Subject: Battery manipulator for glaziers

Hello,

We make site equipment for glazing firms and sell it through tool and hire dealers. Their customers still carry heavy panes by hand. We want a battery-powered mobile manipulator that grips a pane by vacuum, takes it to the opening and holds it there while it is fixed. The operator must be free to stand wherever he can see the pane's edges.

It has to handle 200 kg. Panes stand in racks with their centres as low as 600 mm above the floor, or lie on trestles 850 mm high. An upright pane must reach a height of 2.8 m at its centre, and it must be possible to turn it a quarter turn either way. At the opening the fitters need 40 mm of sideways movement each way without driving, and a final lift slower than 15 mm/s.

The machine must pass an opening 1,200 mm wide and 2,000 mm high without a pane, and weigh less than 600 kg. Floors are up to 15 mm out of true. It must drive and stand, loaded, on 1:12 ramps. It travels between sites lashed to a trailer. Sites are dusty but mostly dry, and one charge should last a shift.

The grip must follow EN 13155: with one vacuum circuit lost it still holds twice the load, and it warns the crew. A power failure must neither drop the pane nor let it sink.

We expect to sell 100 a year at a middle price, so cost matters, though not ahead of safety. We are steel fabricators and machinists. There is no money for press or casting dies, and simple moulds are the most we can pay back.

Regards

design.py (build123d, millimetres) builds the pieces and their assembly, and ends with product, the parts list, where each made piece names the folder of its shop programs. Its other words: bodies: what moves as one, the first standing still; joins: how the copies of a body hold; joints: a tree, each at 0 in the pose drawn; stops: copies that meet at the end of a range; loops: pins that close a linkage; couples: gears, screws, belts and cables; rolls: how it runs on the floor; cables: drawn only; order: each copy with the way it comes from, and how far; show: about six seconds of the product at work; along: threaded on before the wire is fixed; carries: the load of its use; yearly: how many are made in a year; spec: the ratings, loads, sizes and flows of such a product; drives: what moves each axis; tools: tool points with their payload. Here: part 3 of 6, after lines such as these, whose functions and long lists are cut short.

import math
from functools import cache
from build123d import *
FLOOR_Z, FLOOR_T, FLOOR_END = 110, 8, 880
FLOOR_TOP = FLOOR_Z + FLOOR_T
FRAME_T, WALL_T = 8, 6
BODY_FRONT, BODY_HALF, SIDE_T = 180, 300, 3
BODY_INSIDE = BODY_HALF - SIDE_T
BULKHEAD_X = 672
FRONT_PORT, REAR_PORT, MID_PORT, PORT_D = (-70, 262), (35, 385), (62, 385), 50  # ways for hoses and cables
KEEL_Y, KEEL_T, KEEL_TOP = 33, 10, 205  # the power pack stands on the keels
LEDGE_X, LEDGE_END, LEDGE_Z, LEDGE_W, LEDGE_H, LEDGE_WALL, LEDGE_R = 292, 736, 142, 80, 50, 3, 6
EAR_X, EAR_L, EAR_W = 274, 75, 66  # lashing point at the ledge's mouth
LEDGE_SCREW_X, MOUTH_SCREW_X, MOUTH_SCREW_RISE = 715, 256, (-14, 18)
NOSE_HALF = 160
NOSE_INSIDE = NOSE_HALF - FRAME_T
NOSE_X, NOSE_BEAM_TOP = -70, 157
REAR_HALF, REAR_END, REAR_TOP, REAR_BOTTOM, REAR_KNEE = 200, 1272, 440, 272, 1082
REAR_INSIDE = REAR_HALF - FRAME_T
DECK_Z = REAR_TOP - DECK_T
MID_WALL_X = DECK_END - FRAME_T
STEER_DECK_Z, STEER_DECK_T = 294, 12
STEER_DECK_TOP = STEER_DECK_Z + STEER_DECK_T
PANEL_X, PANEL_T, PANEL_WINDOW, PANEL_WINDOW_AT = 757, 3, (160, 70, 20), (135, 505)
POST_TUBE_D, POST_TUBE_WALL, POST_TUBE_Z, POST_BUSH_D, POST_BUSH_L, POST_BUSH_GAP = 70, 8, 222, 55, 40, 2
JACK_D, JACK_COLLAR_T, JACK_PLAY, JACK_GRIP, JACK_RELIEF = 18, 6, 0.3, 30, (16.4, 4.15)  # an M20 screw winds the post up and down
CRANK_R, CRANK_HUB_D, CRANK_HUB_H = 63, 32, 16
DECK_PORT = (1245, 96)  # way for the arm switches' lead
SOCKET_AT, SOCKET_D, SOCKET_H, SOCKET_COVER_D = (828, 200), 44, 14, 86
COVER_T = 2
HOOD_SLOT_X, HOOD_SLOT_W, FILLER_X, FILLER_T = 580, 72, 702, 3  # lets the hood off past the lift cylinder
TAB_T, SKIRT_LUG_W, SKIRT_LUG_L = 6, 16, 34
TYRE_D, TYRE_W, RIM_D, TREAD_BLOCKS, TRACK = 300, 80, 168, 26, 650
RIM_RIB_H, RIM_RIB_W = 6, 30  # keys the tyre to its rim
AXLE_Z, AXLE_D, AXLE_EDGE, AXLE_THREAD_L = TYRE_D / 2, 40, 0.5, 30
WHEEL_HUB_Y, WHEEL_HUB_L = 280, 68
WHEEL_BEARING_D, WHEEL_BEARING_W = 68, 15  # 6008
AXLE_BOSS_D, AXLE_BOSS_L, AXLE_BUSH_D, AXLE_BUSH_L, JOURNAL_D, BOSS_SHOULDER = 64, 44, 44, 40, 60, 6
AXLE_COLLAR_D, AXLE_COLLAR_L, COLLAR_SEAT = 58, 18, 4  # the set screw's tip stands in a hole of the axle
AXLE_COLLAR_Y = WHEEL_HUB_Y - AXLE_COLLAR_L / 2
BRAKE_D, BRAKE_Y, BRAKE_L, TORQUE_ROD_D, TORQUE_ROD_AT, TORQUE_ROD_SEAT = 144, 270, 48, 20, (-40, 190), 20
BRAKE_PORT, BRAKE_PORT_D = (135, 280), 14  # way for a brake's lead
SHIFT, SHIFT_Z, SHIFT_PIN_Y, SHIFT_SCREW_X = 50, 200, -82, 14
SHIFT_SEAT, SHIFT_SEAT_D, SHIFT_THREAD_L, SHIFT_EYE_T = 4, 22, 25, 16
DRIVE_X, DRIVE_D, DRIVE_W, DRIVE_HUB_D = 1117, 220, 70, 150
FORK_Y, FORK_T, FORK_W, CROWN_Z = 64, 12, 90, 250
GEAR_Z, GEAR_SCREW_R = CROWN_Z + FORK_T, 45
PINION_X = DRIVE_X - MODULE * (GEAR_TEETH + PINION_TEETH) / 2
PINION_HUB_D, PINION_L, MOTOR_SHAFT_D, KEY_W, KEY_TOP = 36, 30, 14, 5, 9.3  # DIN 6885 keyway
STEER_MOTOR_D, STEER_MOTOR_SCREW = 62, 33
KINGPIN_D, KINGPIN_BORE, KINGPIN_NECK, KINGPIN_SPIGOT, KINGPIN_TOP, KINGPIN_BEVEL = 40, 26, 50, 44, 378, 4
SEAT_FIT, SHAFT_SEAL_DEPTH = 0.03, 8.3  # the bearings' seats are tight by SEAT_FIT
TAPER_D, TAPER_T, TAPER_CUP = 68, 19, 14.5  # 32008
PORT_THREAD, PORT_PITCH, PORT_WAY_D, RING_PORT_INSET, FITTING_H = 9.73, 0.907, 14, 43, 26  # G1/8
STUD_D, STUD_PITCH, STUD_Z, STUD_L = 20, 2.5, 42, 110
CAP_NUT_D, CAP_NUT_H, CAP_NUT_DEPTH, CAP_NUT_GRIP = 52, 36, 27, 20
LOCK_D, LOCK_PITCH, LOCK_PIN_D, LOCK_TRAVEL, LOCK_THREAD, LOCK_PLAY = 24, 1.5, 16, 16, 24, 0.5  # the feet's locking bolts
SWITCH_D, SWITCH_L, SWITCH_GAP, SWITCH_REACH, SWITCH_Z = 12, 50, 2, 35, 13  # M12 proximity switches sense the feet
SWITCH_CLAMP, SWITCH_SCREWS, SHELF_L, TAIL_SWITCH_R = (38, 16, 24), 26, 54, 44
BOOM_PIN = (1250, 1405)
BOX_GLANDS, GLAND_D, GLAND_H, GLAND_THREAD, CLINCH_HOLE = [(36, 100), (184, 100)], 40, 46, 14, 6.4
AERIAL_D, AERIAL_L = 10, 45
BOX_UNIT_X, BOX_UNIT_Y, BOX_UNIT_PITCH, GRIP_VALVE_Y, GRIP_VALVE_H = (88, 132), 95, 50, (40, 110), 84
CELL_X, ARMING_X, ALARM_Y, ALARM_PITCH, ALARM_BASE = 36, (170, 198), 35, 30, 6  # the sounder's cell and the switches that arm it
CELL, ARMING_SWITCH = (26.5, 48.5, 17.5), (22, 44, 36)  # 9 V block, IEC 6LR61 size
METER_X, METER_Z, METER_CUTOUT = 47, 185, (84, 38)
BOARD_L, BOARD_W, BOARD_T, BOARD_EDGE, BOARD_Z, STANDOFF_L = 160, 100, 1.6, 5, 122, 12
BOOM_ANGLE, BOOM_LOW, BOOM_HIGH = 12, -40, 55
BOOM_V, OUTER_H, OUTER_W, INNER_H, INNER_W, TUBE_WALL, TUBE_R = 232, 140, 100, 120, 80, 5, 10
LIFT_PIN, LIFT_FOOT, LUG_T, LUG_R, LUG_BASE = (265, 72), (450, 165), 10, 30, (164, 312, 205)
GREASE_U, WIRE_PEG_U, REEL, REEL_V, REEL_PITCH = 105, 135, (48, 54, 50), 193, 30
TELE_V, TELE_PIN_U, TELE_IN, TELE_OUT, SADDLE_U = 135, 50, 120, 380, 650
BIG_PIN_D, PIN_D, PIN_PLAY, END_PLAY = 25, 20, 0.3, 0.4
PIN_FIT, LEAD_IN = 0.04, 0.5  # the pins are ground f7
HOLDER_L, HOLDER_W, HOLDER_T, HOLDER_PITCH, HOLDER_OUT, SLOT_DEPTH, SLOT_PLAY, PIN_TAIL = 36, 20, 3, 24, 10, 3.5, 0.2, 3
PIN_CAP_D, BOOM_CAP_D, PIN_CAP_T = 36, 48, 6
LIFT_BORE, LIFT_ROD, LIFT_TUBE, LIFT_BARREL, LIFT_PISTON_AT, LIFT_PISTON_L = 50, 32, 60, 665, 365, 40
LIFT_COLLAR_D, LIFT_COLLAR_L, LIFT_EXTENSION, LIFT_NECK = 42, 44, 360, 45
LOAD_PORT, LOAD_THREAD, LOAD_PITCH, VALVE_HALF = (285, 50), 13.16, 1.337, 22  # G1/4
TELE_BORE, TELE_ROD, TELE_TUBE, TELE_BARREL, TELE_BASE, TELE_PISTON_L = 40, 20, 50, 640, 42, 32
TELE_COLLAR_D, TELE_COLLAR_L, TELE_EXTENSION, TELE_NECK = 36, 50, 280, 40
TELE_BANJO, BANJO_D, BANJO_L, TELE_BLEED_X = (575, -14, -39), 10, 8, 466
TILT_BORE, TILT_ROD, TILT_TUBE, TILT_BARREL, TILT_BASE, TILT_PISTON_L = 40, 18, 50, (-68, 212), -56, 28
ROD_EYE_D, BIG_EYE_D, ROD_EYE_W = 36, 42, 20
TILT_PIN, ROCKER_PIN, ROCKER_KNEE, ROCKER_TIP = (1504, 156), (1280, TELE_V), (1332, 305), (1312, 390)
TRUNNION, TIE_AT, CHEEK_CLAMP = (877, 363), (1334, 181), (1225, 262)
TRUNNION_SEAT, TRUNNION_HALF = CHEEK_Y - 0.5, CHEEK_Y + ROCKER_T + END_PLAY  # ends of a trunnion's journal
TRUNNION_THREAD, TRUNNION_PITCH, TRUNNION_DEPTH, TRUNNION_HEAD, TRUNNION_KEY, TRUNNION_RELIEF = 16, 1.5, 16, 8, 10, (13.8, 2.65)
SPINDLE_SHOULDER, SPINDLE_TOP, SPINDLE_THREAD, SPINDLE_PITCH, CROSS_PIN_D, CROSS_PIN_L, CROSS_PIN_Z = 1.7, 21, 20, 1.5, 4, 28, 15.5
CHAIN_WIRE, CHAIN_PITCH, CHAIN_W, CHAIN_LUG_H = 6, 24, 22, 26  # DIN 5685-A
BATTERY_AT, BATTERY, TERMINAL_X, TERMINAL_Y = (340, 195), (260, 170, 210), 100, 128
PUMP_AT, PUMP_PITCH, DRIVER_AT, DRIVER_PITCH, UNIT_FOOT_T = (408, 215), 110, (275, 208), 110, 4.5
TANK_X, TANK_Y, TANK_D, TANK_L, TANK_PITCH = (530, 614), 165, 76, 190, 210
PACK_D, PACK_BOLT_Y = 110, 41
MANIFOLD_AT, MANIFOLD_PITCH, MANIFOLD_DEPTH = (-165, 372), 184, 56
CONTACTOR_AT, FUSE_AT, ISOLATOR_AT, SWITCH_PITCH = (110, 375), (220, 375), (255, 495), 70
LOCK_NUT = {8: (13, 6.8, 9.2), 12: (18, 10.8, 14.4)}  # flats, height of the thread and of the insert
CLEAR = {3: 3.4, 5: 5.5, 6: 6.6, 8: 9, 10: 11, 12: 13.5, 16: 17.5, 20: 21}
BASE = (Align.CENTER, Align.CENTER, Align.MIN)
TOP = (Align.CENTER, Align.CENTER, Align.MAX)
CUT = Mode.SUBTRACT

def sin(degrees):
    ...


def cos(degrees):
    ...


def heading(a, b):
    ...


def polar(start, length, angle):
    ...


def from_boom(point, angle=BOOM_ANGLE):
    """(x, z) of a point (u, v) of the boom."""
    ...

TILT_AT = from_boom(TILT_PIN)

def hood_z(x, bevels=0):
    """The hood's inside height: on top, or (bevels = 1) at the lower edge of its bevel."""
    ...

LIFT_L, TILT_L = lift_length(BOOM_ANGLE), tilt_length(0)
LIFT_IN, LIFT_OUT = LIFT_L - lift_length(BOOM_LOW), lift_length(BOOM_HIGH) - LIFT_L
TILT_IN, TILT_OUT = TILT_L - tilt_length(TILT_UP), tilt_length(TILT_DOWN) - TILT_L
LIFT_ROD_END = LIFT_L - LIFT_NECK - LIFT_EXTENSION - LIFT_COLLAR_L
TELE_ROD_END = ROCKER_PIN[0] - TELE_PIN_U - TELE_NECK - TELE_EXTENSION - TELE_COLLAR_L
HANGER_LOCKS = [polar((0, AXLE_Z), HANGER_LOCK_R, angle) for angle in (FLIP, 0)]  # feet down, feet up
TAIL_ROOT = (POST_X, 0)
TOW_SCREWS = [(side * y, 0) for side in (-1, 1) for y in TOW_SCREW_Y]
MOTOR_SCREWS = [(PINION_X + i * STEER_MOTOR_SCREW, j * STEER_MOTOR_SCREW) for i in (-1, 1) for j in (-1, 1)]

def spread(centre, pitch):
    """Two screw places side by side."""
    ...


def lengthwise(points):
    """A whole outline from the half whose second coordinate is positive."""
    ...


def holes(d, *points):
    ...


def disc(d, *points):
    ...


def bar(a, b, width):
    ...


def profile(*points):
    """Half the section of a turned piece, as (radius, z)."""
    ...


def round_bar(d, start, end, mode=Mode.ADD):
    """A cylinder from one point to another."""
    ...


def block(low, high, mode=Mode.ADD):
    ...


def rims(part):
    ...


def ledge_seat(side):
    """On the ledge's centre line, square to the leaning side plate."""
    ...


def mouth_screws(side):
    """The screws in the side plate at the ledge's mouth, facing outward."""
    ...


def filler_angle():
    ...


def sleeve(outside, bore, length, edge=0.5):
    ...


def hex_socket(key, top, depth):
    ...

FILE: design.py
def make_lock_nut(d):
    flats, high, top = LOCK_NUT[d]
    with BuildPart() as nut:
        with BuildSketch():
            RegularPolygon(flats / 2, 6, major_radius=False)
            Circle(d / 2, mode=CUT)
        extrude(amount=high)
        with BuildSketch(Plane.XY.offset(high)):
            Circle(0.47 * flats)
            Circle(d / 2, mode=CUT)
        extrude(amount=top - high)
    return nut.part


def make_stud(d, length):
    with BuildPart() as stud:
        Cylinder(d / 2, length, align=TOP)
    return stud.part


def make_set_screw(d, length):
    with BuildPart() as screw:
        Cylinder(d / 2, length, align=TOP)
        chamfer(rims(screw).group_by(Axis.Z)[0], 0.15 * d)
        hex_socket(d / 2, 0, 0.4 * d)
    return screw.part


def make_ring(outside, bore, length):
    """Spacer, washer, wrapped bush or bearing ring."""
    with BuildPart() as ring:
        Cylinder(outside / 2, length, align=BASE)
        Hole(bore / 2)
    return ring.part


def make_bush(outside, bore, length):
    """Wrapped bush, lined to run without grease."""
    return sleeve(outside, bore, length, 0.3)


def make_castle_nut():
    """DIN 937, M20 x 1.5."""
    with BuildPart() as nut:
        with BuildSketch():
            RegularPolygon(15, 6, major_radius=False)
        extrude(amount=8)
        Cylinder(14, 13, align=BASE)
        Hole(SPINDLE_THREAD / 2)
        with Locations(*(Pos(0, 0, 8) * Rot(0, 0, 60 * i) for i in range(3))):
            Box(4.5, 30, 5, align=BASE, mode=CUT)
    return nut.part


def make_grease_nipple():
    with BuildPart() as nipple:
        with BuildSketch():
            RegularPolygon(3.5, 6, major_radius=False)
        extrude(amount=3)
        revolve(profile((0, 0.5 - TUBE_WALL), (3, 0.5 - TUBE_WALL), (3, 0), (2.4, 3), (2.4, 5), (3.2, 6), (2, 9), (0, 9)), Axis.Z)
        Hole(1)
    return nipple.part


def make_dowel(d, length):
    with BuildPart() as dowel:
        Cylinder(d / 2, length, align=BASE)
        chamfer(rims(dowel), d / 10)
    return dowel.part


def make_flanged_bush(bore, outside, length, flange):
    wall = (outside - bore) / 2
    with BuildPart() as bush:
        Cylinder(flange / 2, wall, align=BASE)
        Cylinder(outside / 2, length - wall, align=TOP)
        chamfer(rims(bush).group_by(Axis.Z)[0], LEAD_IN)
        Hole(bore / 2 + 0.025)
    return bush.part


def make_taper_cup():
    with BuildPart() as cup:
        revolve(profile((28.2, 0), (TAPER_D / 2 - 1, 0), (TAPER_D / 2, 1), (TAPER_D / 2, TAPER_CUP), (31.8, TAPER_CUP)), Axis.Z)
    return cup.part


def make_taper_cone():
    """Inner ring with its rollers."""
    r = KINGPIN_D / 2
    with BuildPart() as cone:
        revolve(profile((r, 0), (24, 0), (24, 2.5), (28.78, 2.5), (31.76, TAPER_CUP), (31.76, 16), (26, 16), (26, TAPER_T), (r + 1, TAPER_T),
                        (r, TAPER_T - 1)), Axis.Z)
    return cone.part


def make_kingpin_nut():
    with BuildPart() as nut:
        with BuildSketch():
            Circle(29)
            Circle(KINGPIN_D / 2, mode=CUT)
            with PolarLocations(29, 4):
                Rectangle(5, 6, mode=CUT)
        extrude(amount=9)
    return nut.part


SHAFT_SEAL_D = 50  # shaft diameter
SHAFT_SEAL_OD = 72  # outer diameter, of the housing's bore
SHAFT_SEAL_W = 8  # width
SHAFT_SEAL_DUST = 1  # dust lips: 0 for type A, 1 for type AS


def make_shaft_seal_seal():
    r, h, w = SHAFT_SEAL_D / 2, (SHAFT_SEAL_OD - SHAFT_SEAL_D) / 2, SHAFT_SEAL_W  # h is the room between shaft and housing
    ring = [(0.93, 0), (1, 0.1), (1, 0.9), (0.93, 1), (0.76, 1), (0.72, 0.95), (0.72, 0.28)]
    # the lip touches the shaft at 0.72 of the width: steep (45 deg) on the oil side, shallow (25 deg) on the air side
    lip = [(0.3, 0.28), (0.25, 0.42), (0.3, 0.56), (0.3, 0.76), (0.36, 0.8), (0.36, 0.88), (0.3, 0.95), (0.23, 0.95), (0, 0.72), (0.205, 0.28), (0.22, 0)]
    with BuildPart() as seal:
        with BuildSketch(Plane.XZ):
            with BuildLine():
                Polyline(*[(r + a * h, b * w) for a, b in ring], *[(r + a * w, b * w) for a, b in lip], close=True)
            make_face()
            with Locations((r + 0.34 * w, 0.66 * w)):
                Circle(0.07 * w)  # the garter spring, in its groove, a little to the air side of the edge
            if SHAFT_SEAL_DUST:
                with BuildLine():
                    Polyline(*[(r + a * w, b * w) for a, b in [(0.25, 0.02), (0.25, 0.2), (0, 0.1), (0, 0.04)]], close=True)
                make_face()
        revolve(axis=Axis.Z)
    return seal.part


def make_grommet(d, wall, lip=2):
    r, bore = d / 2, d / 2 - 3
    with BuildPart() as grommet:
        revolve(profile((bore, -2), (r + lip, -2), (r + lip, 0), (r, 0), (r, wall), (r + lip, wall), (r + lip, wall + 2), (bore, wall + 2)), Axis.Z)
    return grommet.part


def make_edge_trim():
    with BuildPart() as trim:
        for grow, start, length, mode in ((3, -1.5, PANEL_T + 3, Mode.ADD), (4, 0, PANEL_T, CUT), (0, 0, PANEL_T, Mode.ADD), (-2, -2, PANEL_T + 4, CUT)):
            with BuildSketch(Plane.XY.offset(start)):
                RectangleRounded(PANEL_WINDOW[0] + 2 * grow, PANEL_WINDOW[1] + 2 * grow, PANEL_WINDOW[2] + grow)
            extrude(amount=length, mode=mode)
    return trim.part


def make_clinch_nut():
    with BuildPart() as nut:
        Cylinder(8.7 / 2, 2, align=BASE)
        Cylinder(CLINCH_HOLE / 2, 0.9, align=TOP)
        Hole(2.5)
    return nut.part


def make_cable_gland():
    with BuildPart() as gland:
        with BuildSketch():
            RegularPolygon(53 / 2, 6, major_radius=False)
        extrude(amount=0.64 * GLAND_H)
        Cylinder(25.5, GLAND_H, align=BASE)
        fillet(rims(gland).group_by(Axis.Z)[-1], 8)
        Cylinder(GLAND_D / 2, GLAND_THREAD, align=TOP)
        Hole(16)
    return gland.part


def make_gland_nut():
    with BuildPart() as nut:
        with BuildSketch():
            RegularPolygon(50 / 2, 6, major_radius=False)
            Circle(GLAND_D / 2, mode=CUT)
        extrude(amount=9.5)
    return nut.part


CLAMP_H, CLAMP_PITCH, CLAMP_LINE, HOSE_LINES = 20, 20, 9, (-20, -9, 9, 20)


def make_line_clamp(d, lines):
    with BuildPart() as clamp:
        Box(28, 2 * (max(lines) + CLAMP_LINE), CLAMP_H, align=BASE)
        fillet(clamp.edges().filter_by(Axis.Z), 3)
        for y in lines:
            round_bar(d, (-15, y, CLAMP_LINE), (15, y, CLAMP_LINE), CUT)
        Hole(CLEAR[5] / 2)
    return clamp.part


def make_chain(span, links, bias):
    """Hangs from a screw at the origin to one at (span, 0), toward -y; bias moves the sag toward the far end."""
    r, step = (CHAIN_W - CHAIN_WIRE) / 2, CHAIN_PITCH - 1
    seat = CHAIN_PITCH / 2 - 6  # from an end link's middle to its screw

    def run(bend):
        ways = [bend * (i / (links - 1)) ** bias for i in range(links)]
        middles = [polar((0, 0), seat, ways[0])]
        for a, b in zip(ways, ways[1:]):
            middles.append(polar(polar(middles[-1], step / 2, a), step / 2, b))
        return ways, middles, polar(middles[-1], seat, ways[-1])

    low, high = 0, 150
    for _ in range(40):
        bend = (low + high) / 2
        low, high = (bend, high) if math.hypot(*run(bend)[2]) > span else (low, bend)
    ways, middles, end = run(bend)
    with BuildPart() as link:
        with BuildLine() as loop:
            side = (CHAIN_PITCH + CHAIN_WIRE) / 2 - r
            Line((-side, r), (side, r))
            ThreePointArc((side, r), (side + r, 0), (side, -r))
            Line((side, -r), (-side, -r))
            ThreePointArc((-side, -r), (-side - r, 0), (-side, r))
        with BuildSketch(Plane.YZ):
            disc(CHAIN_WIRE, (r, 0))
        sweep(path=loop.wire())
    level = Rot(0, 0, -heading((0, 0), end))
    return Part([level * Pos(*at) * Rot(0, 0, way) * Rot(90 * (i % 2), 0, 0) * link.part.solid() for i, (at, way) in enumerate(zip(middles, ways))])


# ================================================================ bought units
def make_front_tyre():
    r, half = TYRE_D / 2, TYRE_W / 2
    with BuildPart() as tyre:
        with BuildSketch(Plane.XZ) as section:
            Polygon(*lengthwise([(RIM_D / 2, half - 6), (RIM_D / 2 + 10, half), (r, half)]), align=None)
            fillet(section.vertices().group_by(Axis.X)[-1], 14)
        revolve(axis=Axis.Z)
        Cylinder(RIM_D / 2 + RIM_RIB_H, RIM_RIB_W, mode=CUT)
        with Locations(*(Rot(0, 0, 360 * (i + (side > 0) / 2) / TREAD_BLOCKS) * Pos(r, 0, side * (half / 2 + 4)) * Rot(side * 20, 0, 0)
                         for i in range(TREAD_BLOCKS) for side in (-1, 1))):
            Box(16, 11, half + 4, mode=CUT)
    return tyre.part


def make_front_rim():
    """z = 0 is the tyre's middle, +z the outer side."""
    r, half, seat = RIM_D / 2, TYRE_W / 2 - 4, (WHEEL_BEARING_D - SEAT_FIT) / 2
    low = WHEEL_HUB_Y - TRACK / 2
    high = low + WHEEL_HUB_L
    with BuildPart() as rim:
        revolve(profile((seat, low), (seat + 7, low), (seat + 7, 4), (r - 9, 4), (r - 6, -half), (r, -half), (r, half), (r - 7, half), (r - 11, 12),
                        (seat + 7, 12), (seat + 6, high), (seat, high), (seat, high - WHEEL_BEARING_W), (seat - 3, high - WHEEL_BEARING_W),
                        (seat - 3, low + WHEEL_BEARING_W), (seat, low + WHEEL_BEARING_W)), Axis.Z)
        revolve(profile(*lengthwise([(r - 1, RIM_RIB_W / 2), (r + RIM_RIB_H, RIM_RIB_W / 2)])), Axis.Z)
        with BuildSketch():
            for i in range(5):
                SlotArc(CenterArc((0, 0), 57, 72 * i, 20), 22)
        extrude(amount=20, mode=CUT)
    return rim.part


def make_wheel_brake():
    """The fixed part of a front wheel's brake, in the dish of the rim; the torque rod stands in its socket on +x."""
    with BuildPart() as brake:
        Cylinder(BRAKE_D / 2, BRAKE_L, align=BASE)
        chamfer(rims(brake), 2)
        Hole(WHEEL_BEARING_D / 2 + 7.05)
        with Locations((math.dist(TORQUE_ROD_AT, (0, AXLE_Z)), 0)):
            Cylinder(TORQUE_ROD_D / 2 + 0.05, TORQUE_ROD_SEAT, align=BASE, mode=CUT)
    return brake.part


def make_drive_motor():
    """The fixed part of the hub drive: motor, planetary gear and brake, with its axle along z."""
    with BuildPart() as motor:
        Cylinder(DRIVE_HUB_D / 2 - 0.1, 2 * FORK_Y - 8)
        for side in (-1, 1):
            round_bar(DRIVE_HUB_D + 8, (0, 0, side * (DRIVE_W / 2 + 0.5)), (0, 0, side * (FORK_Y - 4)))
        chamfer(rims(motor).group_by(Axis.Z)[0] + rims(motor).group_by(Axis.Z)[-1], 5)
        Cylinder(25, 2 * FORK_Y)
        Box(STUD_D, 28, 2 * (FORK_Y + FORK_T) - 1)
        Cylinder(STUD_D / 2 - 0.01, 2 * (FORK_Y + FORK_T + CAP_NUT_GRIP))
    return motor.part


def make_drive_wheel():
    with BuildPart() as wheel:
        Cylinder(DRIVE_D / 2, DRIVE_W)
        fillet(rims(wheel), 10)
        Hole(DRIVE_HUB_D / 2 + 16)
    return wheel.part


def make_drive_rim():
    return make_ring(DRIVE_HUB_D + 32, DRIVE_HUB_D, DRIVE_W)


def make_steering_motor():
    with BuildPart() as motor:
        with BuildSketch():
            RectangleRounded(2 * STEER_MOTOR_SCREW + 14, 2 * STEER_MOTOR_SCREW + 14, 7)
            holes(CLEAR[6], *((x - PINION_X, y) for x, y in MOTOR_SCREWS))
        extrude(amount=8)
        round_bar(STEER_MOTOR_D, (0, 0, -4), (0, 0, 62))  # pilot and gearbox
        round_bar(STEER_MOTOR_D + 4, (0, 0, 62), (0, 0, 112))  # motor
        round_bar(48, (0, 0, 112), (0, 0, 124))  # brake and encoder
        round_bar(MOTOR_SHAFT_D + 0.06, (0, 0, -4), (0, 0, 30), CUT)
    return motor.part

def make_steering_shaft():
    low = GEAR_Z + 1 - STEER_DECK_TOP
    with BuildPart() as shaft:
        round_bar(MOTOR_SHAFT_D - 0.02, (0, 0, low), (0, 0, 30))
        block((0, -KEY_W / 2 + 0.02, low + 2), (KEY_TOP - 0.3, KEY_W / 2 - 0.02, low + PINION_L - 3))
    return shaft.part


def cross_eye(x, d, width, bore):
    round_bar(d, (x, 0, -width / 2), (x, 0, width / 2))
    round_bar(bore + 0.1, (x, 0, -width / 2), (x, 0, width / 2), CUT)


def axial(d, start, end, mode=Mode.ADD):
    round_bar(d, (start, 0, 0), (end, 0, 0), mode)


def make_lift_barrel():
    """x along the rod, z along the pin; the counterbalance valve and the pipe to the rod side lie toward +y.

    The knob above the hood opens a needle valve, which lets the boom down without power.
    """
    with BuildPart() as barrel:
        axial(LIFT_TUBE, 16, LIFT_BARREL)
        axial(LIFT_TUBE + 6, LIFT_BARREL - 40, LIFT_BARREL - 3)
        block((250, 20, -VALVE_HALF), (320, 72, VALVE_HALF))
        round_bar(LOAD_THREAD, (*LOAD_PORT, -VALVE_HALF), (*LOAD_PORT, 14 - VALVE_HALF), CUT)
        round_bar(11, (320, 56, 0), (610, 56, 0))
        round_bar(20, (610, 20, 0), (610, 70, 0))
        round_bar(7, (610, 70, 0), (610, 78, 0))
        round_bar(22, (610, 78, 0), (610, 86, 0))
        cross_eye(0, 46, 2 * KEEL_Y - 1, BIG_PIN_D)
        axial(LIFT_BORE, LIFT_PISTON_AT - LIFT_IN, LIFT_PISTON_AT + LIFT_PISTON_L + LIFT_OUT, CUT)
        axial(LIFT_ROD + 0.1, LIFT_PISTON_AT, LIFT_BARREL, CUT)
    return barrel.part


def make_load_sensor():
    """Reads the pressure under the lift cylinder's piston."""
    with BuildPart() as sensor:
        with BuildSketch():
            RegularPolygon(11, 6, major_radius=False)
        extrude(amount=8)
        Cylinder(10, 42, align=BASE)
        Cylinder(LOAD_THREAD / 2, 12, align=TOP)
    return sensor.part


def make_boom_sensor():
    """Draw-wire reel and inclinometer in one case, in the boom's tail."""
    with BuildPart() as sensor:
        Box(*REEL, align=(Align.MIN, Align.CENTER, Align.CENTER))
        fillet(sensor.edges().filter_by(Axis.X), 4)
        for y, _ in spread((0, 0), REEL_PITCH):
            round_bar(5, (0, 0, y), (10, 0, y), CUT)
    return sensor.part


def make_foot_switch():
    """Senses steel before its end at z = 0."""
    with BuildPart() as switch:
        Cylinder(SWITCH_D / 2, SWITCH_L, align=TOP)
        chamfer(rims(switch), LEAD_IN)
    return switch.part


def make_switch_clamp():
    """The switch is slid along y to its gap before the screws are tightened."""
    with BuildPart() as clamp:
        Box(*SWITCH_CLAMP, align=BASE)
        fillet(clamp.edges().filter_by(Axis.Z), 3)
        round_bar(SWITCH_D, (0, -SWITCH_CLAMP[1], SWITCH_Z), (0, SWITCH_CLAMP[1], SWITCH_Z), CUT)
        with Locations(*spread((0, 0), SWITCH_SCREWS)):
            Hole(CLEAR[5] / 2)
    return clamp.part


def make_jack_crank():
    with BuildPart() as crank:
        Cylinder(CRANK_HUB_D / 2, CRANK_HUB_H, align=BASE)
        chamfer(rims(crank).group_by(Axis.Z)[-1], 2)
        with BuildSketch(Plane.XY.offset(1)):
            bar((0, 0), (-CRANK_R, 0), 20)
        extrude(amount=6)
        round_bar(13, (-CRANK_R - 6, 0, 10), (-CRANK_HUB_D / 2 - 2, 0, 10))
        Hole(JACK_D / 2)
        round_bar(CROSS_PIN_D, (0, -CRANK_HUB_D, CRANK_HUB_H / 2), (0, CRANK_HUB_D, CRANK_HUB_H / 2), CUT)
    return crank.part


def alarm_inserts():
    for y in (-ALARM_PITCH / 2, ALARM_PITCH / 2):
        round_bar(3, (0, y, 0), (0, y, ALARM_BASE - 1), CUT)


def make_arming_switch():
    with BuildPart() as switch:
        Box(*ARMING_SWITCH, align=BASE)
        fillet(switch.edges().filter_by(Axis.Z), 3)
        Cylinder(4.5, ARMING_SWITCH[2] + 8, align=BASE)  # push-in port
        alarm_inserts()
    return switch.part


def make_cell():
    with BuildPart() as cell:
        Box(*CELL, align=BASE)
        fillet(cell.edges().filter_by(Axis.Y), 2.2)
    return cell.part


def make_cell_holder():
    with BuildPart() as holder:
        Box(CELL[0] + 4, CELL[1] + 6, ALARM_BASE + 12, align=BASE)
        with Locations((0, 0, ALARM_BASE)):
            Box(*CELL, align=BASE, mode=CUT)
        alarm_inserts()
    return holder.part


def make_sounder():
    with BuildPart() as sounder:
        Cylinder(15, 42, align=BASE)
        fillet(rims(sounder).group_by(Axis.Z)[-1], 6)
        Cylinder(STOP_D / 2, 14, align=TOP)
        round_bar(6, (0, 0, 36), (0, 0, 42), CUT)
    return sounder.part


def make_lift_rod():
    with BuildPart() as rod:
        axial(LIFT_BORE - 0.1, LIFT_PISTON_AT, LIFT_PISTON_AT + LIFT_PISTON_L)
        axial(LIFT_ROD, LIFT_PISTON_AT, LIFT_ROD_END)
        axial(20, LIFT_ROD_END, LIFT_ROD_END + LIFT_COLLAR_L + 32)
    return rod.part


def make_lift_eye():
    with BuildPart() as eye:
        axial(LIFT_ROD + 4, -LIFT_NECK, -10)
        axial(20, -LIFT_NECK - 32, -LIFT_NECK)
        cross_eye(0, 44, OUTER_W - 1, BIG_PIN_D)
    return eye.part


def make_telescope_barrel():
    with BuildPart() as barrel:
        axial(TELE_TUBE, 12, TELE_BARREL)
        block((70, -22, -44), (135, 16, -10))  # pilot-operated check valve
        x, y, z = TELE_BANJO
        round_bar(9, (135, y, -31), (x, y, -31))
        round_bar(16, TELE_BANJO, (x, y, -8))
        round_bar(BANJO_D, TELE_BANJO, (x, y, z + BANJO_L + 2), CUT)
        round_bar(11, (TELE_BLEED_X, -TELE_BORE / 2, 0), (TELE_BLEED_X, -TELE_TUBE / 2 - 9, 0))  # bleed screw
        cross_eye(0, 34, OUTER_W - 1, PIN_D)
        axial(TELE_BORE, TELE_BASE, TELE_BASE + TELE_PISTON_L + TELE_IN + TELE_OUT, CUT)
        axial(TELE_ROD + 0.1, TELE_BASE, TELE_BARREL, CUT)
    return barrel.part


def make_banjo_bolt():
    with BuildPart() as bolt:
        with BuildSketch():
            RegularPolygon(7, 6, major_radius=False)
        extrude(amount=6)
        Cylinder(BANJO_D / 2, BANJO_L, align=TOP)
    return bolt.part


def make_telescope_rod():
    with BuildPart() as rod:
        axial(TELE_BORE - 0.1, TELE_BASE + TELE_IN, TELE_BASE + TELE_IN + TELE_PISTON_L)
        axial(TELE_ROD, TELE_BASE + TELE_IN, TELE_ROD_END)
        axial(12, TELE_ROD_END, TELE_ROD_END + TELE_COLLAR_L + 20)
    return rod.part


def make_telescope_eye():
    with BuildPart() as eye:
        axial(TELE_ROD - 0.5, -TELE_NECK, -8)
        axial(12, -TELE_NECK - 20, -TELE_NECK)
        cross_eye(0, BIG_EYE_D, ROD_EYE_W, BIG_PIN_D)
    return eye.part


TILT_PORTS = (45, 190)


def make_tilt_barrel():
    """Hangs on a trunnion block, which also holds the load-holding valves."""
    half = TRUNNION_SEAT
    with BuildPart() as barrel:
        axial(TILT_TUBE, *TILT_BARREL)
        chamfer(rims(barrel), 4)
        Box(44, 56, 2 * half)
        for x in TILT_PORTS:
            round_bar(20, (x, 10, 0), (x, 36, 0))
        for side in (-1, 1):
            round_bar(TRUNNION_THREAD, (0, 0, side * (half - TRUNNION_DEPTH - 0.6)), (0, 0, side * half), CUT)
        axial(TILT_BORE, TILT_BASE, TILT_BASE + TILT_PISTON_L + TILT_IN + TILT_OUT, CUT)
        axial(TILT_ROD + 0.1, 0, TILT_BARREL[1], CUT)
    return barrel.part


def make_tilt_rod():
    with BuildPart() as rod:
        axial(TILT_BORE - 0.1, TILT_BASE + TILT_IN, TILT_BASE + TILT_IN + TILT_PISTON_L)
        axial(TILT_ROD, TILT_BASE + TILT_IN, TILT_L - 8)
        cross_eye(TILT_L, ROD_EYE_D, ROD_EYE_W, PIN_D)
    return rod.part


def make_shift_barrel():
    """Screwed to the nose by its base; the ports face +z."""
    with BuildPart() as barrel:
        block((0, -22, -22), (16, 22, 22))
        axial(35, 16, 160)
        for x in (30, 140):
            round_bar(16, (x, 0, 8), (x, 0, 26))
        for y in (-SHIFT_SCREW_X, SHIFT_SCREW_X):
            round_bar(8, (0, y, 0), (13, y, 0), CUT)
        axial(25, 18, 18 + 18 + 2 * SHIFT, CUT)
        axial(16.1, 18, 160, CUT)
    return barrel.part


def make_shift_rod():
    eye = NOSE_INSIDE - SHIFT_PIN_Y
    with BuildPart() as rod:
        axial(24.9, 18 + SHIFT, 36 + SHIFT)
        axial(15.9, 18 + SHIFT, eye - 8)
        cross_eye(eye, 28, SHIFT_EYE_T, 10.4)
    return rod.part


def make_power_pack():
    """Tank, pump block with relief valve, and motor with its start relay, along y."""
    r = PACK_D / 2
    with BuildPart() as pack:
        block((-r, -268, -r), (r - 3, -56, r))
        fillet(pack.edges(), 14)
        block((-r, -56, -r), (r, 56, r))
        round_bar(PACK_D - 4, (0, 56, 0), (0, 250, 0))
        round_bar(26, (0, -248, 20), (-r - 20, -248, 20))  # filler neck, clear of the valve block
        round_bar(32, (-r - 20, -248, 2), (-r - 20, -248, r + 20))
        for y in (175, 225):
            round_bar(12, (-r - 10, y, 0), (0, y, 0))  # terminals
        for y in (-PACK_BOLT_Y, PACK_BOLT_Y):
            round_bar(10, (r, y, 0), (r - 20, y, 0), CUT)
    return pack.part


VALVE_PITCH = 40


def make_valve_manifold():
    """Four spool valves with two coils each, and a proportional flow valve at the inlet; z is out from the bulkhead, the ports face +y."""
    with BuildPart() as manifold:
        Box(MANIFOLD_PITCH + 20, 70, MANIFOLD_DEPTH, align=BASE)
        with Locations((0, 0, MANIFOLD_DEPTH)):
            with GridLocations(VALVE_PITCH, 36, 4, 2):
                Cylinder(16, 44, align=BASE)
        round_bar(34, (-MANIFOLD_PITCH / 2 - 10, 0, MANIFOLD_DEPTH / 2), (-MANIFOLD_PITCH / 2 - 50, 0, MANIFOLD_DEPTH / 2))
        for i in range(4):
            for z in (15, 41):
                round_bar(17, ((i - 1.5) * VALVE_PITCH, 35, z), ((i - 1.5) * VALVE_PITCH, 47, z))
        with Locations(*spread((0, 0), MANIFOLD_PITCH)):
            Hole(CLEAR[8] / 2)
    return manifold.part


def make_battery():
    with BuildPart() as battery:
        Box(*BATTERY, align=BASE)
        fillet(battery.edges().filter_by(Axis.Z), 8)
        with Locations(*((x, TERMINAL_Y - BATTERY_AT[1], BATTERY[2]) for x in (-TERMINAL_X, TERMINAL_X))):
            Cylinder(9, 12, align=BASE)
    return battery.part


def unit_foot(pitch, width, screw):
    """The flange that a small unit is screwed down by."""
    with BuildSketch() as foot:
        RectangleRounded(pitch + 14, width, 4)
        holes(CLEAR[screw], *spread((0, 0), pitch))
    return foot.sketch


def make_vacuum_pump():
    with BuildPart() as pump:
        extrude(unit_foot(PUMP_PITCH, 60, 5), amount=UNIT_FOOT_T)
        block((-8, -30, 0), (44, 30, 62))
        round_bar(46, (-46, 0, 30), (0, 0, 30))
        round_bar(56, (18, 0, 62), (18, 0, 76))
        round_bar(12, (18, 0, 69), (49, 0, 69))  # check valve
    return pump.part


def make_finned_unit(height):
    """Motor controller or charger."""
    with BuildPart() as unit:
        extrude(unit_foot(DRIVER_PITCH, 104, 5), amount=UNIT_FOOT_T)
        Box(DRIVER_PITCH - 18, 104, height, align=BASE)
        with Locations((0, 0, height)):
            with GridLocations(11, 0, 8, 1):
                Box(5, 104, 12, mode=CUT)
    return unit.part


def make_vacuum_tank():
    with BuildPart() as tank:
        round_bar(TANK_D, (-TANK_L / 2, 0, TANK_D / 2 + 2), (TANK_L / 2, 0, TANK_D / 2 + 2))
        fillet(rims(tank), 20)
        extrude(unit_foot(TANK_PITCH, 40, 6), amount=UNIT_FOOT_T)
    return tank.part


def make_contactor():
    with BuildPart() as contactor:
        extrude(unit_foot(SWITCH_PITCH, 40, 5), amount=UNIT_FOOT_T)
        Box(52, 56, 58, align=BASE)
        for x in (-14, 14):
            round_bar(10, (x, 28, 40), (x, 40, 40))
    return contactor.part


FUSE_WAYS = {"charge": -18, "control out": 0, "control in": 18}


def make_fuse_box():
    with BuildPart() as fuse:
        extrude(unit_foot(SWITCH_PITCH, 30, 5), amount=UNIT_FOOT_T)
        Box(54, 34, 44, align=BASE)
        for x in (-16, 16):
            round_bar(10, (x, 17, 30), (x, 29, 30))
        for x in FUSE_WAYS.values():
            round_bar(8, (x, 0, 44), (x, 0, 50))
    return fuse.part


def make_isolator():
    """Its key stands through the panel, along +z."""
    with BuildPart() as isolator:
        Box(44, 62, 40, align=TOP)
        Cylinder(12.5, 24, align=BASE)
        block((-4, -12, 24), (4, 12, 40))
        for y in (-24, 24):
            round_bar(5, (0, y, 0), (0, y, -10), CUT)
    return isolator.part


def make_charging_socket():
    with BuildPart() as socket:
        Cylinder(SOCKET_COVER_D / 2 - 5, 4, align=BASE)
        Cylinder(SOCKET_D / 2 + 1, SOCKET_H, align=BASE)
        Cylinder(SOCKET_D / 2, 34, align=TOP)
        with Locations(*spread((0, 0), SOCKET_D + 16)):
            Hole(CLEAR[5] / 2)
        with Locations((0, 0, SOCKET_H)):
            with PolarLocations(14, 3):
                Hole(2.5, 14)
            Hole(4, 14)
    return socket.part


def make_box_unit(height):
    """Vacuum valve with its filter, or fuse block, screwed to a box's floor."""
    with BuildPart() as unit:
        Box(34, BOX_UNIT_PITCH + 16, height - 16, align=BASE)
        Cylinder(14, height, align=BASE)
        for y in (-BOX_UNIT_PITCH / 2, BOX_UNIT_PITCH / 2):
            round_bar(5, (0, y, 0), (0, y, 10), CUT)
    return unit.part


def make_radio_receiver():
    """Its aerial stands out of the steel box, through the floor."""
    with BuildPart() as receiver:
        add(make_box_unit(60))
        Cylinder(AERIAL_D / 2, AERIAL_L, align=TOP)
    return receiver.part


def make_vacuum_meter():
    with BuildPart() as meter:
        Box(METER_CUTOUT[0] + 6, METER_CUTOUT[1] + 6, 3, align=BASE)
        chamfer(meter.edges().group_by(Axis.Z)[-1], 1.5)
        Box(METER_CUTOUT[0] - 0.4, METER_CUTOUT[1] - 0.4, 36, align=TOP)
    return meter.part


def make_meter_clip():
    with BuildPart() as clip:
        with BuildSketch(Plane.XY.offset(-COVER_T)):
            Rectangle(METER_CUTOUT[0] + 4, METER_CUTOUT[1] + 8)
            Rectangle(METER_CUTOUT[0] - 0.4, METER_CUTOUT[1] - 0.4, mode=CUT)
        extrude(amount=-10)
    return clip.part


STOP_D = 22  # threaded body in the hole
STOP_COLLAR = 29.5  # collar diameter
STOP_COLLAR_H = 11  # collar height
STOP_HEAD = 40  # mushroom head diameter
STOP_HEAD_H = 19  # head height
STOP_RISE = 39  # head's top above the panel, without a key
STOP_TRAVEL = 5  # travel to the latch
STOP_KEY_D = 0  # lock barrel in the head, 0 for twist release
STOP_PANEL = 2  # panel thickness that it is drawn for
STOP_MAX_PANEL = 5  # thickest panel
STOP_NUT = 29  # fixing ring diameter
STOP_NUT_H = 6  # fixing ring height
STOP_DEEP = 47  # depth behind the panel's front, without solder tabs
STOP_BLOCK_W = 10  # width of one contact block
STOP_BLOCK_L = 38  # length of the contact blocks
STOP_BLOCKS = 2  # contact blocks side by side
STOP_SCREW = 5.5  # head of a terminal screw, turned from behind (0: solder tabs)
STOP_TERM_W = 0  # solder tab's width (0: screw terminals)
STOP_TERM_T = 0  # solder tab's thickness
STOP_TERM_L = 0  # solder tab's length


def make_stop_body():
    with BuildPart() as body:
        Cylinder(STOP_COLLAR / 2, STOP_COLLAR_H, align=(Align.CENTER, Align.CENTER, Align.MIN))
        fillet(body.edges().group_by(Axis.Z)[-1], 1.2)
        Cylinder(STOP_D / 2, STOP_MAX_PANEL + STOP_NUT_H + 2, rotation=(180, 0, 0), align=(Align.CENTER, Align.CENTER, Align.MIN))
        with Locations((0, 0, STOP_COLLAR_H)):
            Cylinder(0.41 * STOP_D + 0.15, 2 * STOP_TRAVEL + 2, mode=Mode.SUBTRACT)  # the head's stem slides here
    return body.part


def make_stop_head():
    with BuildPart() as head:
        with Locations((0, 0, STOP_RISE - STOP_HEAD_H / 2)):
            Cylinder(STOP_HEAD / 2, STOP_HEAD_H)
        fillet(head.edges().group_by(Axis.Z)[-1], 0.5 * STOP_HEAD_H)
        fillet(head.edges().group_by(Axis.Z)[0], 1.5)
        with Locations((0, 0, STOP_COLLAR_H - 0.8)):
            Cylinder(0.41 * STOP_D, STOP_RISE - STOP_COLLAR_H - 2, align=(Align.CENTER, Align.CENTER, Align.MIN))
        if STOP_KEY_D:
            with Locations((0, 0, STOP_RISE - 1)):
                Cylinder(STOP_KEY_D / 2, 5, align=(Align.CENTER, Align.CENTER, Align.MIN))
            with Locations((0, 0, STOP_RISE + 4)):
                Box(2, 0.55 * STOP_KEY_D, 6, mode=Mode.SUBTRACT)  # keyway
        else:
            with BuildSketch(Plane.XY.offset(STOP_RISE)):  # arrows that show the way to turn
                for a in (0, 120, 240):
                    SlotArc(CenterArc((0, 0), 0.19 * STOP_HEAD, a, 60), 0.035 * STOP_HEAD)
                    with Locations(Location((0.19 * STOP_HEAD * math.cos(math.radians(a)), 0.19 * STOP_HEAD * math.sin(math.radians(a)), 0), (0, 0, a + 30))):
                        RegularPolygon(0.07 * STOP_HEAD, 3)
            extrude(amount=-0.7, mode=Mode.SUBTRACT)
    return head.part


def make_stop_nut():
    with BuildPart() as nut:
        with Locations((0, 0, -STOP_PANEL - STOP_NUT_H / 2)):
            Cylinder(STOP_NUT / 2, STOP_NUT_H)
            with PolarLocations(STOP_NUT / 2, 12):
                Cylinder(0.05 * STOP_NUT, STOP_NUT_H, mode=Mode.SUBTRACT)
            Cylinder(STOP_D / 2, STOP_NUT_H, mode=Mode.SUBTRACT)
    return nut.part


def make_stop_contacts():
    top = -STOP_MAX_PANEL - STOP_NUT_H - 2
    with BuildPart() as contacts:
        with Locations((0, 0, top - 3)):
            Box(STOP_COLLAR, STOP_COLLAR, 6)  # coupling on the body's end
        fillet(contacts.edges().filter_by(Axis.Z), 2)
        with Locations((0, 0, (top - 6 - STOP_DEEP) / 2)):
            with GridLocations(STOP_BLOCK_W, 0, STOP_BLOCKS, 1):
                Box(STOP_BLOCK_W - 0.3, STOP_BLOCK_L, STOP_DEEP + top - 6)
        if STOP_SCREW:
            with GridLocations(STOP_BLOCK_W, STOP_BLOCK_L, STOP_BLOCKS, 2):
                with Locations((0, 0, 8 - STOP_DEEP)):
                    Box(4.5, 12, 4.5, mode=Mode.SUBTRACT)  # the wire goes in at the block's end
            with GridLocations(STOP_BLOCK_W, STOP_BLOCK_L - 10, STOP_BLOCKS, 2):
                with Locations((0, 0, -STOP_DEEP)):
                    Cylinder(STOP_SCREW / 2 + 0.5, 6, mode=Mode.SUBTRACT)
                with Locations((0, 0, 2.2 - STOP_DEEP)):
                    Cylinder(STOP_SCREW / 2, 2.4)  # terminal screw, sunk
                with Locations((0, 0, 1 - STOP_DEEP)):
                    Box(STOP_SCREW, 1, 1.6, mode=Mode.SUBTRACT)
        else:
            with Locations((0, 0, -STOP_DEEP - STOP_TERM_L / 2)):
                with GridLocations(STOP_BLOCK_W, STOP_BLOCK_L - 1.6 * STOP_TERM_W, STOP_BLOCKS, 2):
                    Box(STOP_TERM_W, STOP_TERM_T, STOP_TERM_L)
    return contacts.part


INDEX_PLUNGER_D = 16  # body's thread
INDEX_PLUNGER_PITCH = 1.5  # thread pitch, fine
INDEX_PLUNGER_PIN = 8  # pin diameter, hardened, -0.02 to -0.05
INDEX_PLUNGER_TRAVEL = 8  # the pin stands out by, and draws back by
INDEX_PLUNGER_THREAD = 26  # thread length under the hexagon
INDEX_PLUNGER_AF = 19  # hexagon across flats
INDEX_PLUNGER_HEX = 8  # hexagon height
INDEX_PLUNGER_KNOB = 31  # knob diameter
INDEX_PLUNGER_KNOBH = 29  # knob height
LOCK_AF, LOCK_KNOB, LOCK_KNOB_H = 27, 40, 24


def plunger_body(d, pin_d, thread, flats):
    with BuildPart() as body:
        Cylinder(d / 2, thread, align=TOP)
        chamfer(body.edges().group_by(Axis.Z)[0], 0.6 * INDEX_PLUNGER_PITCH)
        with BuildSketch():
            RegularPolygon(flats / 2, 6, major_radius=False)
        extrude(amount=INDEX_PLUNGER_HEX)
        Hole(pin_d / 2 + 0.03)
    return body.part


def plunger_pin(pin_d, reach, knob, high):
    low, r = INDEX_PLUNGER_HEX + 0.3, knob / 2  # the knob's underside
    with BuildPart() as plunger:
        round_bar(pin_d, (0, 0, -reach), (0, 0, low + 1))
        chamfer(plunger.edges().group_by(Axis.Z)[0], 0.08 * pin_d)
        with BuildSketch(Plane.XZ):
            with BuildLine():
                neck = Spline((0.62 * r, low), (0.94 * r, low + 0.55 * high), tangents=((-0.1, 1), (1, 0.9)))
                rim = ThreePointArc(neck @ 1, (r, low + 0.65 * high), (0.93 * r, low + 0.76 * high))
                crown = Spline(rim @ 1, (0, low + high), tangents=((-0.6, 0.5), (-1, 0)))
                Polyline(crown @ 1, (0, low), neck @ 0)
            make_face()
        revolve(axis=Axis.Z)
    return plunger.part


def make_index_plunger_body():
    return plunger_body(INDEX_PLUNGER_D, INDEX_PLUNGER_PIN, INDEX_PLUNGER_THREAD, INDEX_PLUNGER_AF)


def make_index_plunger_plunger():
    return plunger_pin(INDEX_PLUNGER_PIN, INDEX_PLUNGER_THREAD + INDEX_PLUNGER_TRAVEL, INDEX_PLUNGER_KNOB, INDEX_PLUNGER_KNOBH)


def make_lock_plunger():
    return plunger_body(LOCK_D, LOCK_PIN_D, LOCK_THREAD, LOCK_AF)


def make_lock_pin():
    return plunger_pin(LOCK_PIN_D, LOCK_THREAD + LOCK_TRAVEL, LOCK_KNOB, LOCK_KNOB_H)


def make_pad_fitting():
    """Open right through, so the gauge on its hose reads the chamber itself."""
    with BuildPart() as fitting:
        Cylinder(PORT_THREAD / 2, 8, align=TOP)
        Cylinder(6.5, FITTING_H, align=BASE)
        chamfer(rims(fitting).group_by(Axis.Z)[-1], 0.6)
        Hole(3)
        with Locations((0, 0, FITTING_H)):
            Cylinder(4.1, 16, align=TOP, mode=CUT)
    return fitting.part


def make_board_standoff():
    with BuildPart() as standoff:
        with BuildSketch():
            RegularPolygon(2.75, 6, major_radius=False)
            Circle(1.5, mode=CUT)
        extrude(amount=STANDOFF_L)
    return standoff.part


# ================================================================ where everything goes, in the order of assembly
UP, DOWN, FRONT, REAR, NEAR, FAR = (0, 0, 1), (0, 0, -1), (-1, 0, 0), (1, 0, 0), (0, -1, 0), (0, 1, 0)
OUTWARD, BOOM_UP = (-cos(BOOM_ANGLE), 0, sin(BOOM_ANGLE)), (sin(BOOM_ANGLE), 0, cos(BOOM_ANGLE))
INWARD, BOOM_DOWN = (tuple(-c for c in way) for way in (OUTWARD, BOOM_UP))
PLACES, BODIES, JOINS = {}, {"chassis": []}, []


def fit(body, piece, *places):
    """Sets copies of a piece on a body, and gives their names."""
    before = PLACES.setdefault(piece, [])
    names = [f"{piece}-{len(before) + i + 1}" for i in range(len(places))]
    before.extend(places)
    BODIES.setdefault(body, []).extend(names)
    return names


def join(kind, these, those):
    JOINS.extend([a, b, kind] for a in these for b in those)


def join_each(kind, these, those):
    JOINS.extend([a, b, kind] for a, b in zip(these, those))


def lock(screws, threads):
    join_each("glue", screws, threads * (len(screws) // len(threads)))


def put(copies, way, travel):
    return [{"put": copies, "from": list(way), "travel": travel}]


def put_by(copies, *moves):
    """Several straight moves, from their place outward."""
    return [{"put": copies, "path": [[c * far for c in way] for way, far in moves]}]


def put_sides(copies, travel):
    """A near and a far copy, each from its own side."""
    return put(copies[:1], NEAR, travel) + put(copies[1:], FAR, travel)


def put_axially(copies, travel):
    """Each copy comes along its own axis, as a screw does."""
    ways = {}
    for name in copies:
        piece, _, number = name.rpartition("-")
        ways.setdefault(tuple(round(c, 5) for c in PLACES[piece][int(number) - 1].z_axis.direction), []).append(name)
    return [step for way, names in ways.items() for step in put(names, way, travel)]


def first(copies):
    return [{"put": copies}]


def group(name, *steps):
    return [{"group": name, "steps": [step for some in steps for step in some]}]


def facing(point, way, x_dir=None):
    return Location(Plane(origin=point, x_dir=x_dir, z_dir=way))


def upright(y):
    """For a plate sketched in (x, z): its thickness runs from y toward the near side."""
    return Location(Plane.XZ.offset(-y))


def across(x):
    """For a plate sketched in (y, z): its thickness runs from x to the rear."""
    return Location(Plane.YZ.offset(x))


def upright_pair(inside, thickness):
    return upright(-inside), upright(inside + thickness)


def both_sides(frame, point, half):
    """Two places that face outward from a side view's point; frame has its z toward the far side."""
    return [frame * facing((*point, side * half), (0, 0, side), (1, 0, 0)) for side in (-1, 1)]


def on_level(z, points):
    return [Pos(*p, z) for p in points]


def world(frame, *point):
    return list((frame * Pos(*point)).position)


BOOM = facing((BOOM_PIN[0], 0, BOOM_PIN[1]), FAR, OUTWARD)
HEAD = Pos(TILT_AT[0], 0, TILT_AT[1])
LIFT = Pos(LIFT_FOOT[0], 0, LIFT_FOOT[1]) * upright(0) * Rot(0, 0, heading(LIFT_FOOT, from_boom(LIFT_PIN)))
TELE = BOOM * Pos(TELE_PIN_U, TELE_V)
TILT = BOOM * Pos(*TRUNNION) * Rot(0, 0, heading(TRUNNION, ROCKER_TIP))
SHIFTER = facing((0, NOSE_INSIDE, SHIFT_Z), UP, NEAR)
SOCKET = Pos(SOCKET_AT[0], 0, SOCKET_AT[1]) * upright(-REAR_HALF)
LIFT_WAY, TILT_WAY = list(LIFT.x_axis.direction), list(TILT.x_axis.direction)


def side_view(point, frame=Location()):
    """A frame at (x, z) with its z toward the far side."""
    return frame * facing((point[0], 0, point[1]), FAR, REAR)


def boom_pair(inside, thickness):
    return BOOM * Pos(0, 0, -inside - thickness), BOOM * Pos(0, 0, inside)


def capped(body, places, threads, cap="Pin cap", screw="Cap screw"):
    """A cap and its locked countersunk screw at each place; threads: the copies that the screws go into."""
    caps = fit(body, cap, *places)
    screws = fit(body, screw, *(p * Pos(0, 0, PIN_CAP_T) for p in places))
    lock(screws, threads)
    return put_axially(caps, 20) + put_axially(screws, 40)


def pinned(body, piece, frame, d, half, way, *cap):
    """A pin with its cap on the near side and its holder on the far side; way: where the holder lies, about the frame's z."""
    turned = frame * Rot(0, 0, way)
    seat = turned * Pos(d / 2 + HOLDER_OUT, 0, half - END_PLAY)
    copy, holder = fit(body, piece, turned), fit(body, "Pin holder", seat)
    screws = fit(body, "Holder screw", *(seat * Pos(0, i * HOLDER_PITCH / 2, HOLDER_T) for i in (-1, 1)))
    return [*put(copy, NEAR, 2 * half + 12), *put_by(holder, (seat.x_axis.direction, SLOT_DEPTH + 1), (FAR, 12)), *put(screws, FAR, 15),
            *capped(body, both_sides(frame, (0, 0), half)[:1], copy, *cap)]


def chassis_frame():
    """MAG welded in a jig, then powder coated."""
    floor = fit("chassis", "Floor", Pos(0, 0, FLOOR_Z))
    front = fit("chassis", "Front bulkhead", across(BODY_FRONT))
    rear = fit("chassis", "Rear bulkhead", across(BULKHEAD_X))
    keels = fit("chassis", "Keel", *upright_pair(KEEL_Y, KEEL_T))
    sides = fit("chassis", "Near side", Location()) + fit("chassis", "Far side", Location())
    noses = fit("chassis", "Nose side", *upright_pair(NOSE_INSIDE, FRAME_T))
    beam = fit("chassis", "Nose beam", across(NOSE_X) * Pos(0, (FLOOR_TOP + NOSE_BEAM_TOP) / 2))
    bosses = fit("chassis", "Axle boss", *both_sides(side_view((0, AXLE_Z)), (0, 0), NOSE_HALF))
    rears = [fit("chassis", name, place)[0] for name, place in zip(("Near rear side", "Far rear side"), upright_pair(REAR_INSIDE, FRAME_T))]
    low_deck = fit("chassis", "Steering deck", Pos(0, 0, STEER_DECK_Z))
    mid = fit("chassis", "Mid wall", across(MID_WALL_X))
    wall = fit("chassis", "Rear wall", *(across(REAR_END - FRAME_T) * Pos(s * (REAR_INSIDE + POST_TUBE_D / 2) / 2, (REAR_BOTTOM + REAR_TOP) / 2)
                                         for s in (-1, 1)))
    deck = fit("chassis", "Column deck", Pos(0, 0, DECK_Z))
    tube, cap = fit("chassis", "Post tube", Pos(*TAIL_ROOT, POST_TUBE_Z)), fit("chassis", "Post cap", Pos(*TAIL_ROOT, REAR_TOP))
    shelves = fit("chassis", "Switch shelf", *(Pos(HANGER_LOCKS[0][0], s * NOSE_INSIDE, HANGER_LOCKS[0][1] - SWITCH_Z - WALL_T) * Rot(0, 0, 90 + 90 * s)
                                               for s in (-1, 1)))
    lugs = fit("chassis", "Skirt lug", *upright_pair(BODY_INSIDE - TAB_T, TAB_T))
    panel = fit("chassis", "Back panel", across(PANEL_X))
    filler = fit("chassis", "Hood filler", Pos(FILLER_X, 0, hood_z(FILLER_X) + COVER_T - FILLER_T) * Rot(0, -filler_angle(), 0))
    seats = [ledge_seat(s) for s in (-1, 1)]
    ledges = fit("chassis", "Ledge", *(p * Pos(LEDGE_X, 0) for p in seats))
    caps = fit("chassis", "Ledge cap", *(p * across(LEDGE_END) for p in seats))
    tops = fit("chassis", "Ledge ear", *(p * Pos(EAR_X, 0, LEDGE_H / 2) for p in seats))
    bottoms = fit("chassis", "Ledge ear", *(p * Pos(EAR_X, 0, -LEDGE_H / 2 - WALL_T) for p in seats))
    bolts = fit("chassis", "Lashing bolt", *(p * Pos(EAR_X, 0, LEDGE_H / 2 + WALL_T) for p in seats))
    sleeves = fit("chassis", "Lashing sleeve", *(p * Pos(EAR_X, 0, -LEDGE_H / 2) for p in seats))
    grommets = (fit("chassis", "Front grommet", across(BODY_FRONT) * Pos(*FRONT_PORT))
                + fit("chassis", "Rear grommet", across(BULKHEAD_X) * Pos(*REAR_PORT), across(MID_WALL_X) * Pos(*MID_PORT)))
    trims = fit("chassis", "Edge trim", *(across(PANEL_X) * Pos(s * PANEL_WINDOW_AT[0], PANEL_WINDOW_AT[1]) for s in (-1, 1)))
    eyelets = fit("chassis", "Lead grommet", *both_sides(side_view(BRAKE_PORT), (0, 0), NOSE_INSIDE))
    deck_eyelet = fit("chassis", "Deck grommet", Pos(*DECK_PORT, STEER_DECK_Z))
    nuts = fit("chassis", "Lashing nut", *(p * Pos(EAR_X, 0, -LEDGE_H / 2 - WALL_T) * Rot(180, 0, 0) for p in seats))
    screws = fit("chassis", "Frame screw", *mouth_screws(-1), *mouth_screws(1), *(p * Pos(LEDGE_SCREW_X, 0, LEDGE_H / 2) for p in seats),
                 *(facing((NOSE_X, y, (FLOOR_TOP + NOSE_BEAM_TOP) / 2), FRONT) for y, _ in TOW_SCREWS))
    join("weld", floor, front + rear + keels + sides + noses + beam + rears)
    join("weld", front + rear, keels + sides)
    join("weld", noses, front + beam)
    join("weld", rears, rear + low_deck + mid + deck)
    join("weld", deck, rear + panel)
    join("weld", low_deck, mid + wall)
    join("weld", tube, low_deck + wall + cap)
    join("weld", panel, filler)
    join("snap", panel, trims)
    join_each("snap", grommets + eyelets + deck_eyelet, front + rear + mid + noses + low_deck)
    for these, those in ((bosses, noses), (shelves, noses), (wall, rears), (lugs, sides), (ledges, sides), (caps, ledges), (tops, ledges),
                         (bottoms, ledges)):
        join_each("weld", these, those)
    return [*first(floor), *put(keels, UP, 100), *put(front, UP, 250), *put(rear, UP, 350), *put_sides(sides, 60), *put(noses, UP, 250),
            *put(beam, FRONT, 30), *put_sides(bosses, 60), *put(shelves, UP, 170), *put(lugs, UP, 60), *put(rears, UP, 450),
            *put(low_deck, REAR, 400), *put(mid, UP, 150), *put(tube, REAR, 50), *put(cap, UP, 20), *put(wall, REAR, 50), *put(deck, UP, 150),
            *put(panel, UP, 150), *put(filler, UP, 30), *put_sides(ledges, 100), *put(caps, REAR, 30), *put(tops, UP, 30), *put(bottoms, DOWN, 30),
            *put_axially(screws, 20), *put(sleeves, FRONT, 40), *put_axially(bolts, 90), *put_axially(nuts, 30), *put(grommets[:2], FRONT, 200),
            *put(grommets[2:], REAR, 30), *put(trims, REAR, 30), *put_sides(eyelets, 30), *put(deck_eyelet, DOWN, 30)]

def front_axle():
    """The axle slides 50 each way in two bushes: that is the side shift."""
    centre = side_view((0, AXLE_Z))
    bushes = fit("chassis", "Axle bush", *both_sides(centre, (0, 0), NOSE_HALF + AXLE_BOSS_L - AXLE_BUSH_L - 1))
    join_each("press", bushes, ["Axle boss-1", "Axle boss-2"])
    axle = fit("axle", "Axle", Pos(0, 0, AXLE_Z) * upright(0))
    spacer = fit("axle", "Shift spacer", Pos(0, SHIFT_PIN_Y, AXLE_Z + AXLE_D / 2 - SHIFT_SEAT))
    cylinder = fit("chassis", "Shift cylinder", SHIFTER) + fit("axle", "Shift rod", SHIFTER)
    base = fit("chassis", "Shift cylinder screw", *(facing((x, NOSE_HALF, z), FAR) for x, z in spread((0, SHIFT_Z), 2 * SHIFT_SCREW_X)))
    eye = fit("axle", "Shift rod screw", Pos(0, SHIFT_PIN_Y, SHIFT_Z + SHIFT_EYE_T / 2))
    rod = fit("axle", "Torque rod", side_view(TORQUE_ROD_AT))
    lock(eye, axle)
    steps = [*put_sides(bushes, 60), *put(axle, NEAR, 600), *put(spacer, UP, 40), *put(cylinder, UP, 200), *put(base, FAR, 40), *put(eye, UP, 80),
             *put(rod, NEAR, 560)]
    for body, way in (("near wheel", NEAR), ("far wheel", FAR)):
        out = facing((0, 0, AXLE_Z), way, UP)
        seats = [out * Pos(0, 0, WHEEL_HUB_Y + z) for z in (0, WHEEL_HUB_L - WHEEL_BEARING_W)]
        collar = fit("axle", "Axle collar", seats[0] * Pos(0, 0, -AXLE_COLLAR_L))
        grub = fit("axle", "Collar screw", Pos(0, way[1] * AXLE_COLLAR_Y, AXLE_Z + AXLE_D / 2 - COLLAR_SEAT + 12))
        wheel = fit(body, "Front rim", out * Pos(0, 0, TRACK / 2)) + fit(body, "Front tyre", out * Pos(0, 0, TRACK / 2))
        wheel += fit("axle", "Wheel brake", facing((0, way[1] * BRAKE_Y, AXLE_Z), way, (TORQUE_ROD_AT[0], 0, TORQUE_ROD_AT[1] - AXLE_Z)))
        outers, inners = fit(body, "Wheel bearing outer ring", *seats), fit("axle", "Wheel bearing inner ring", *seats)
        distance = fit("axle", "Wheel spacer", seats[0] * Pos(0, 0, WHEEL_BEARING_W))
        stud = fit("axle", "Axle stud", out * Pos(0, 0, WHEEL_HUB_Y + WHEEL_HUB_L + CAP_NUT_GRIP))
        nut = fit("axle", "Cap nut", out * Pos(0, 0, WHEEL_HUB_Y + WHEEL_HUB_L))
        join("press", wheel[:1], outers)
        lock(stud + nut + grub, axle + stud + collar)
        steps += [*put(collar, way, 110), *put(grub, UP, 20), *put(stud, way, 50),
                  *group(body, first(wheel), put([outers[0], inners[0]], (0, -way[1], 0), 30), put(distance, way, 70), put([outers[1], inners[1]], way, 40)),
                  *put(["@" + body], way, 100), *put(nut, way, 40)]
    return steps
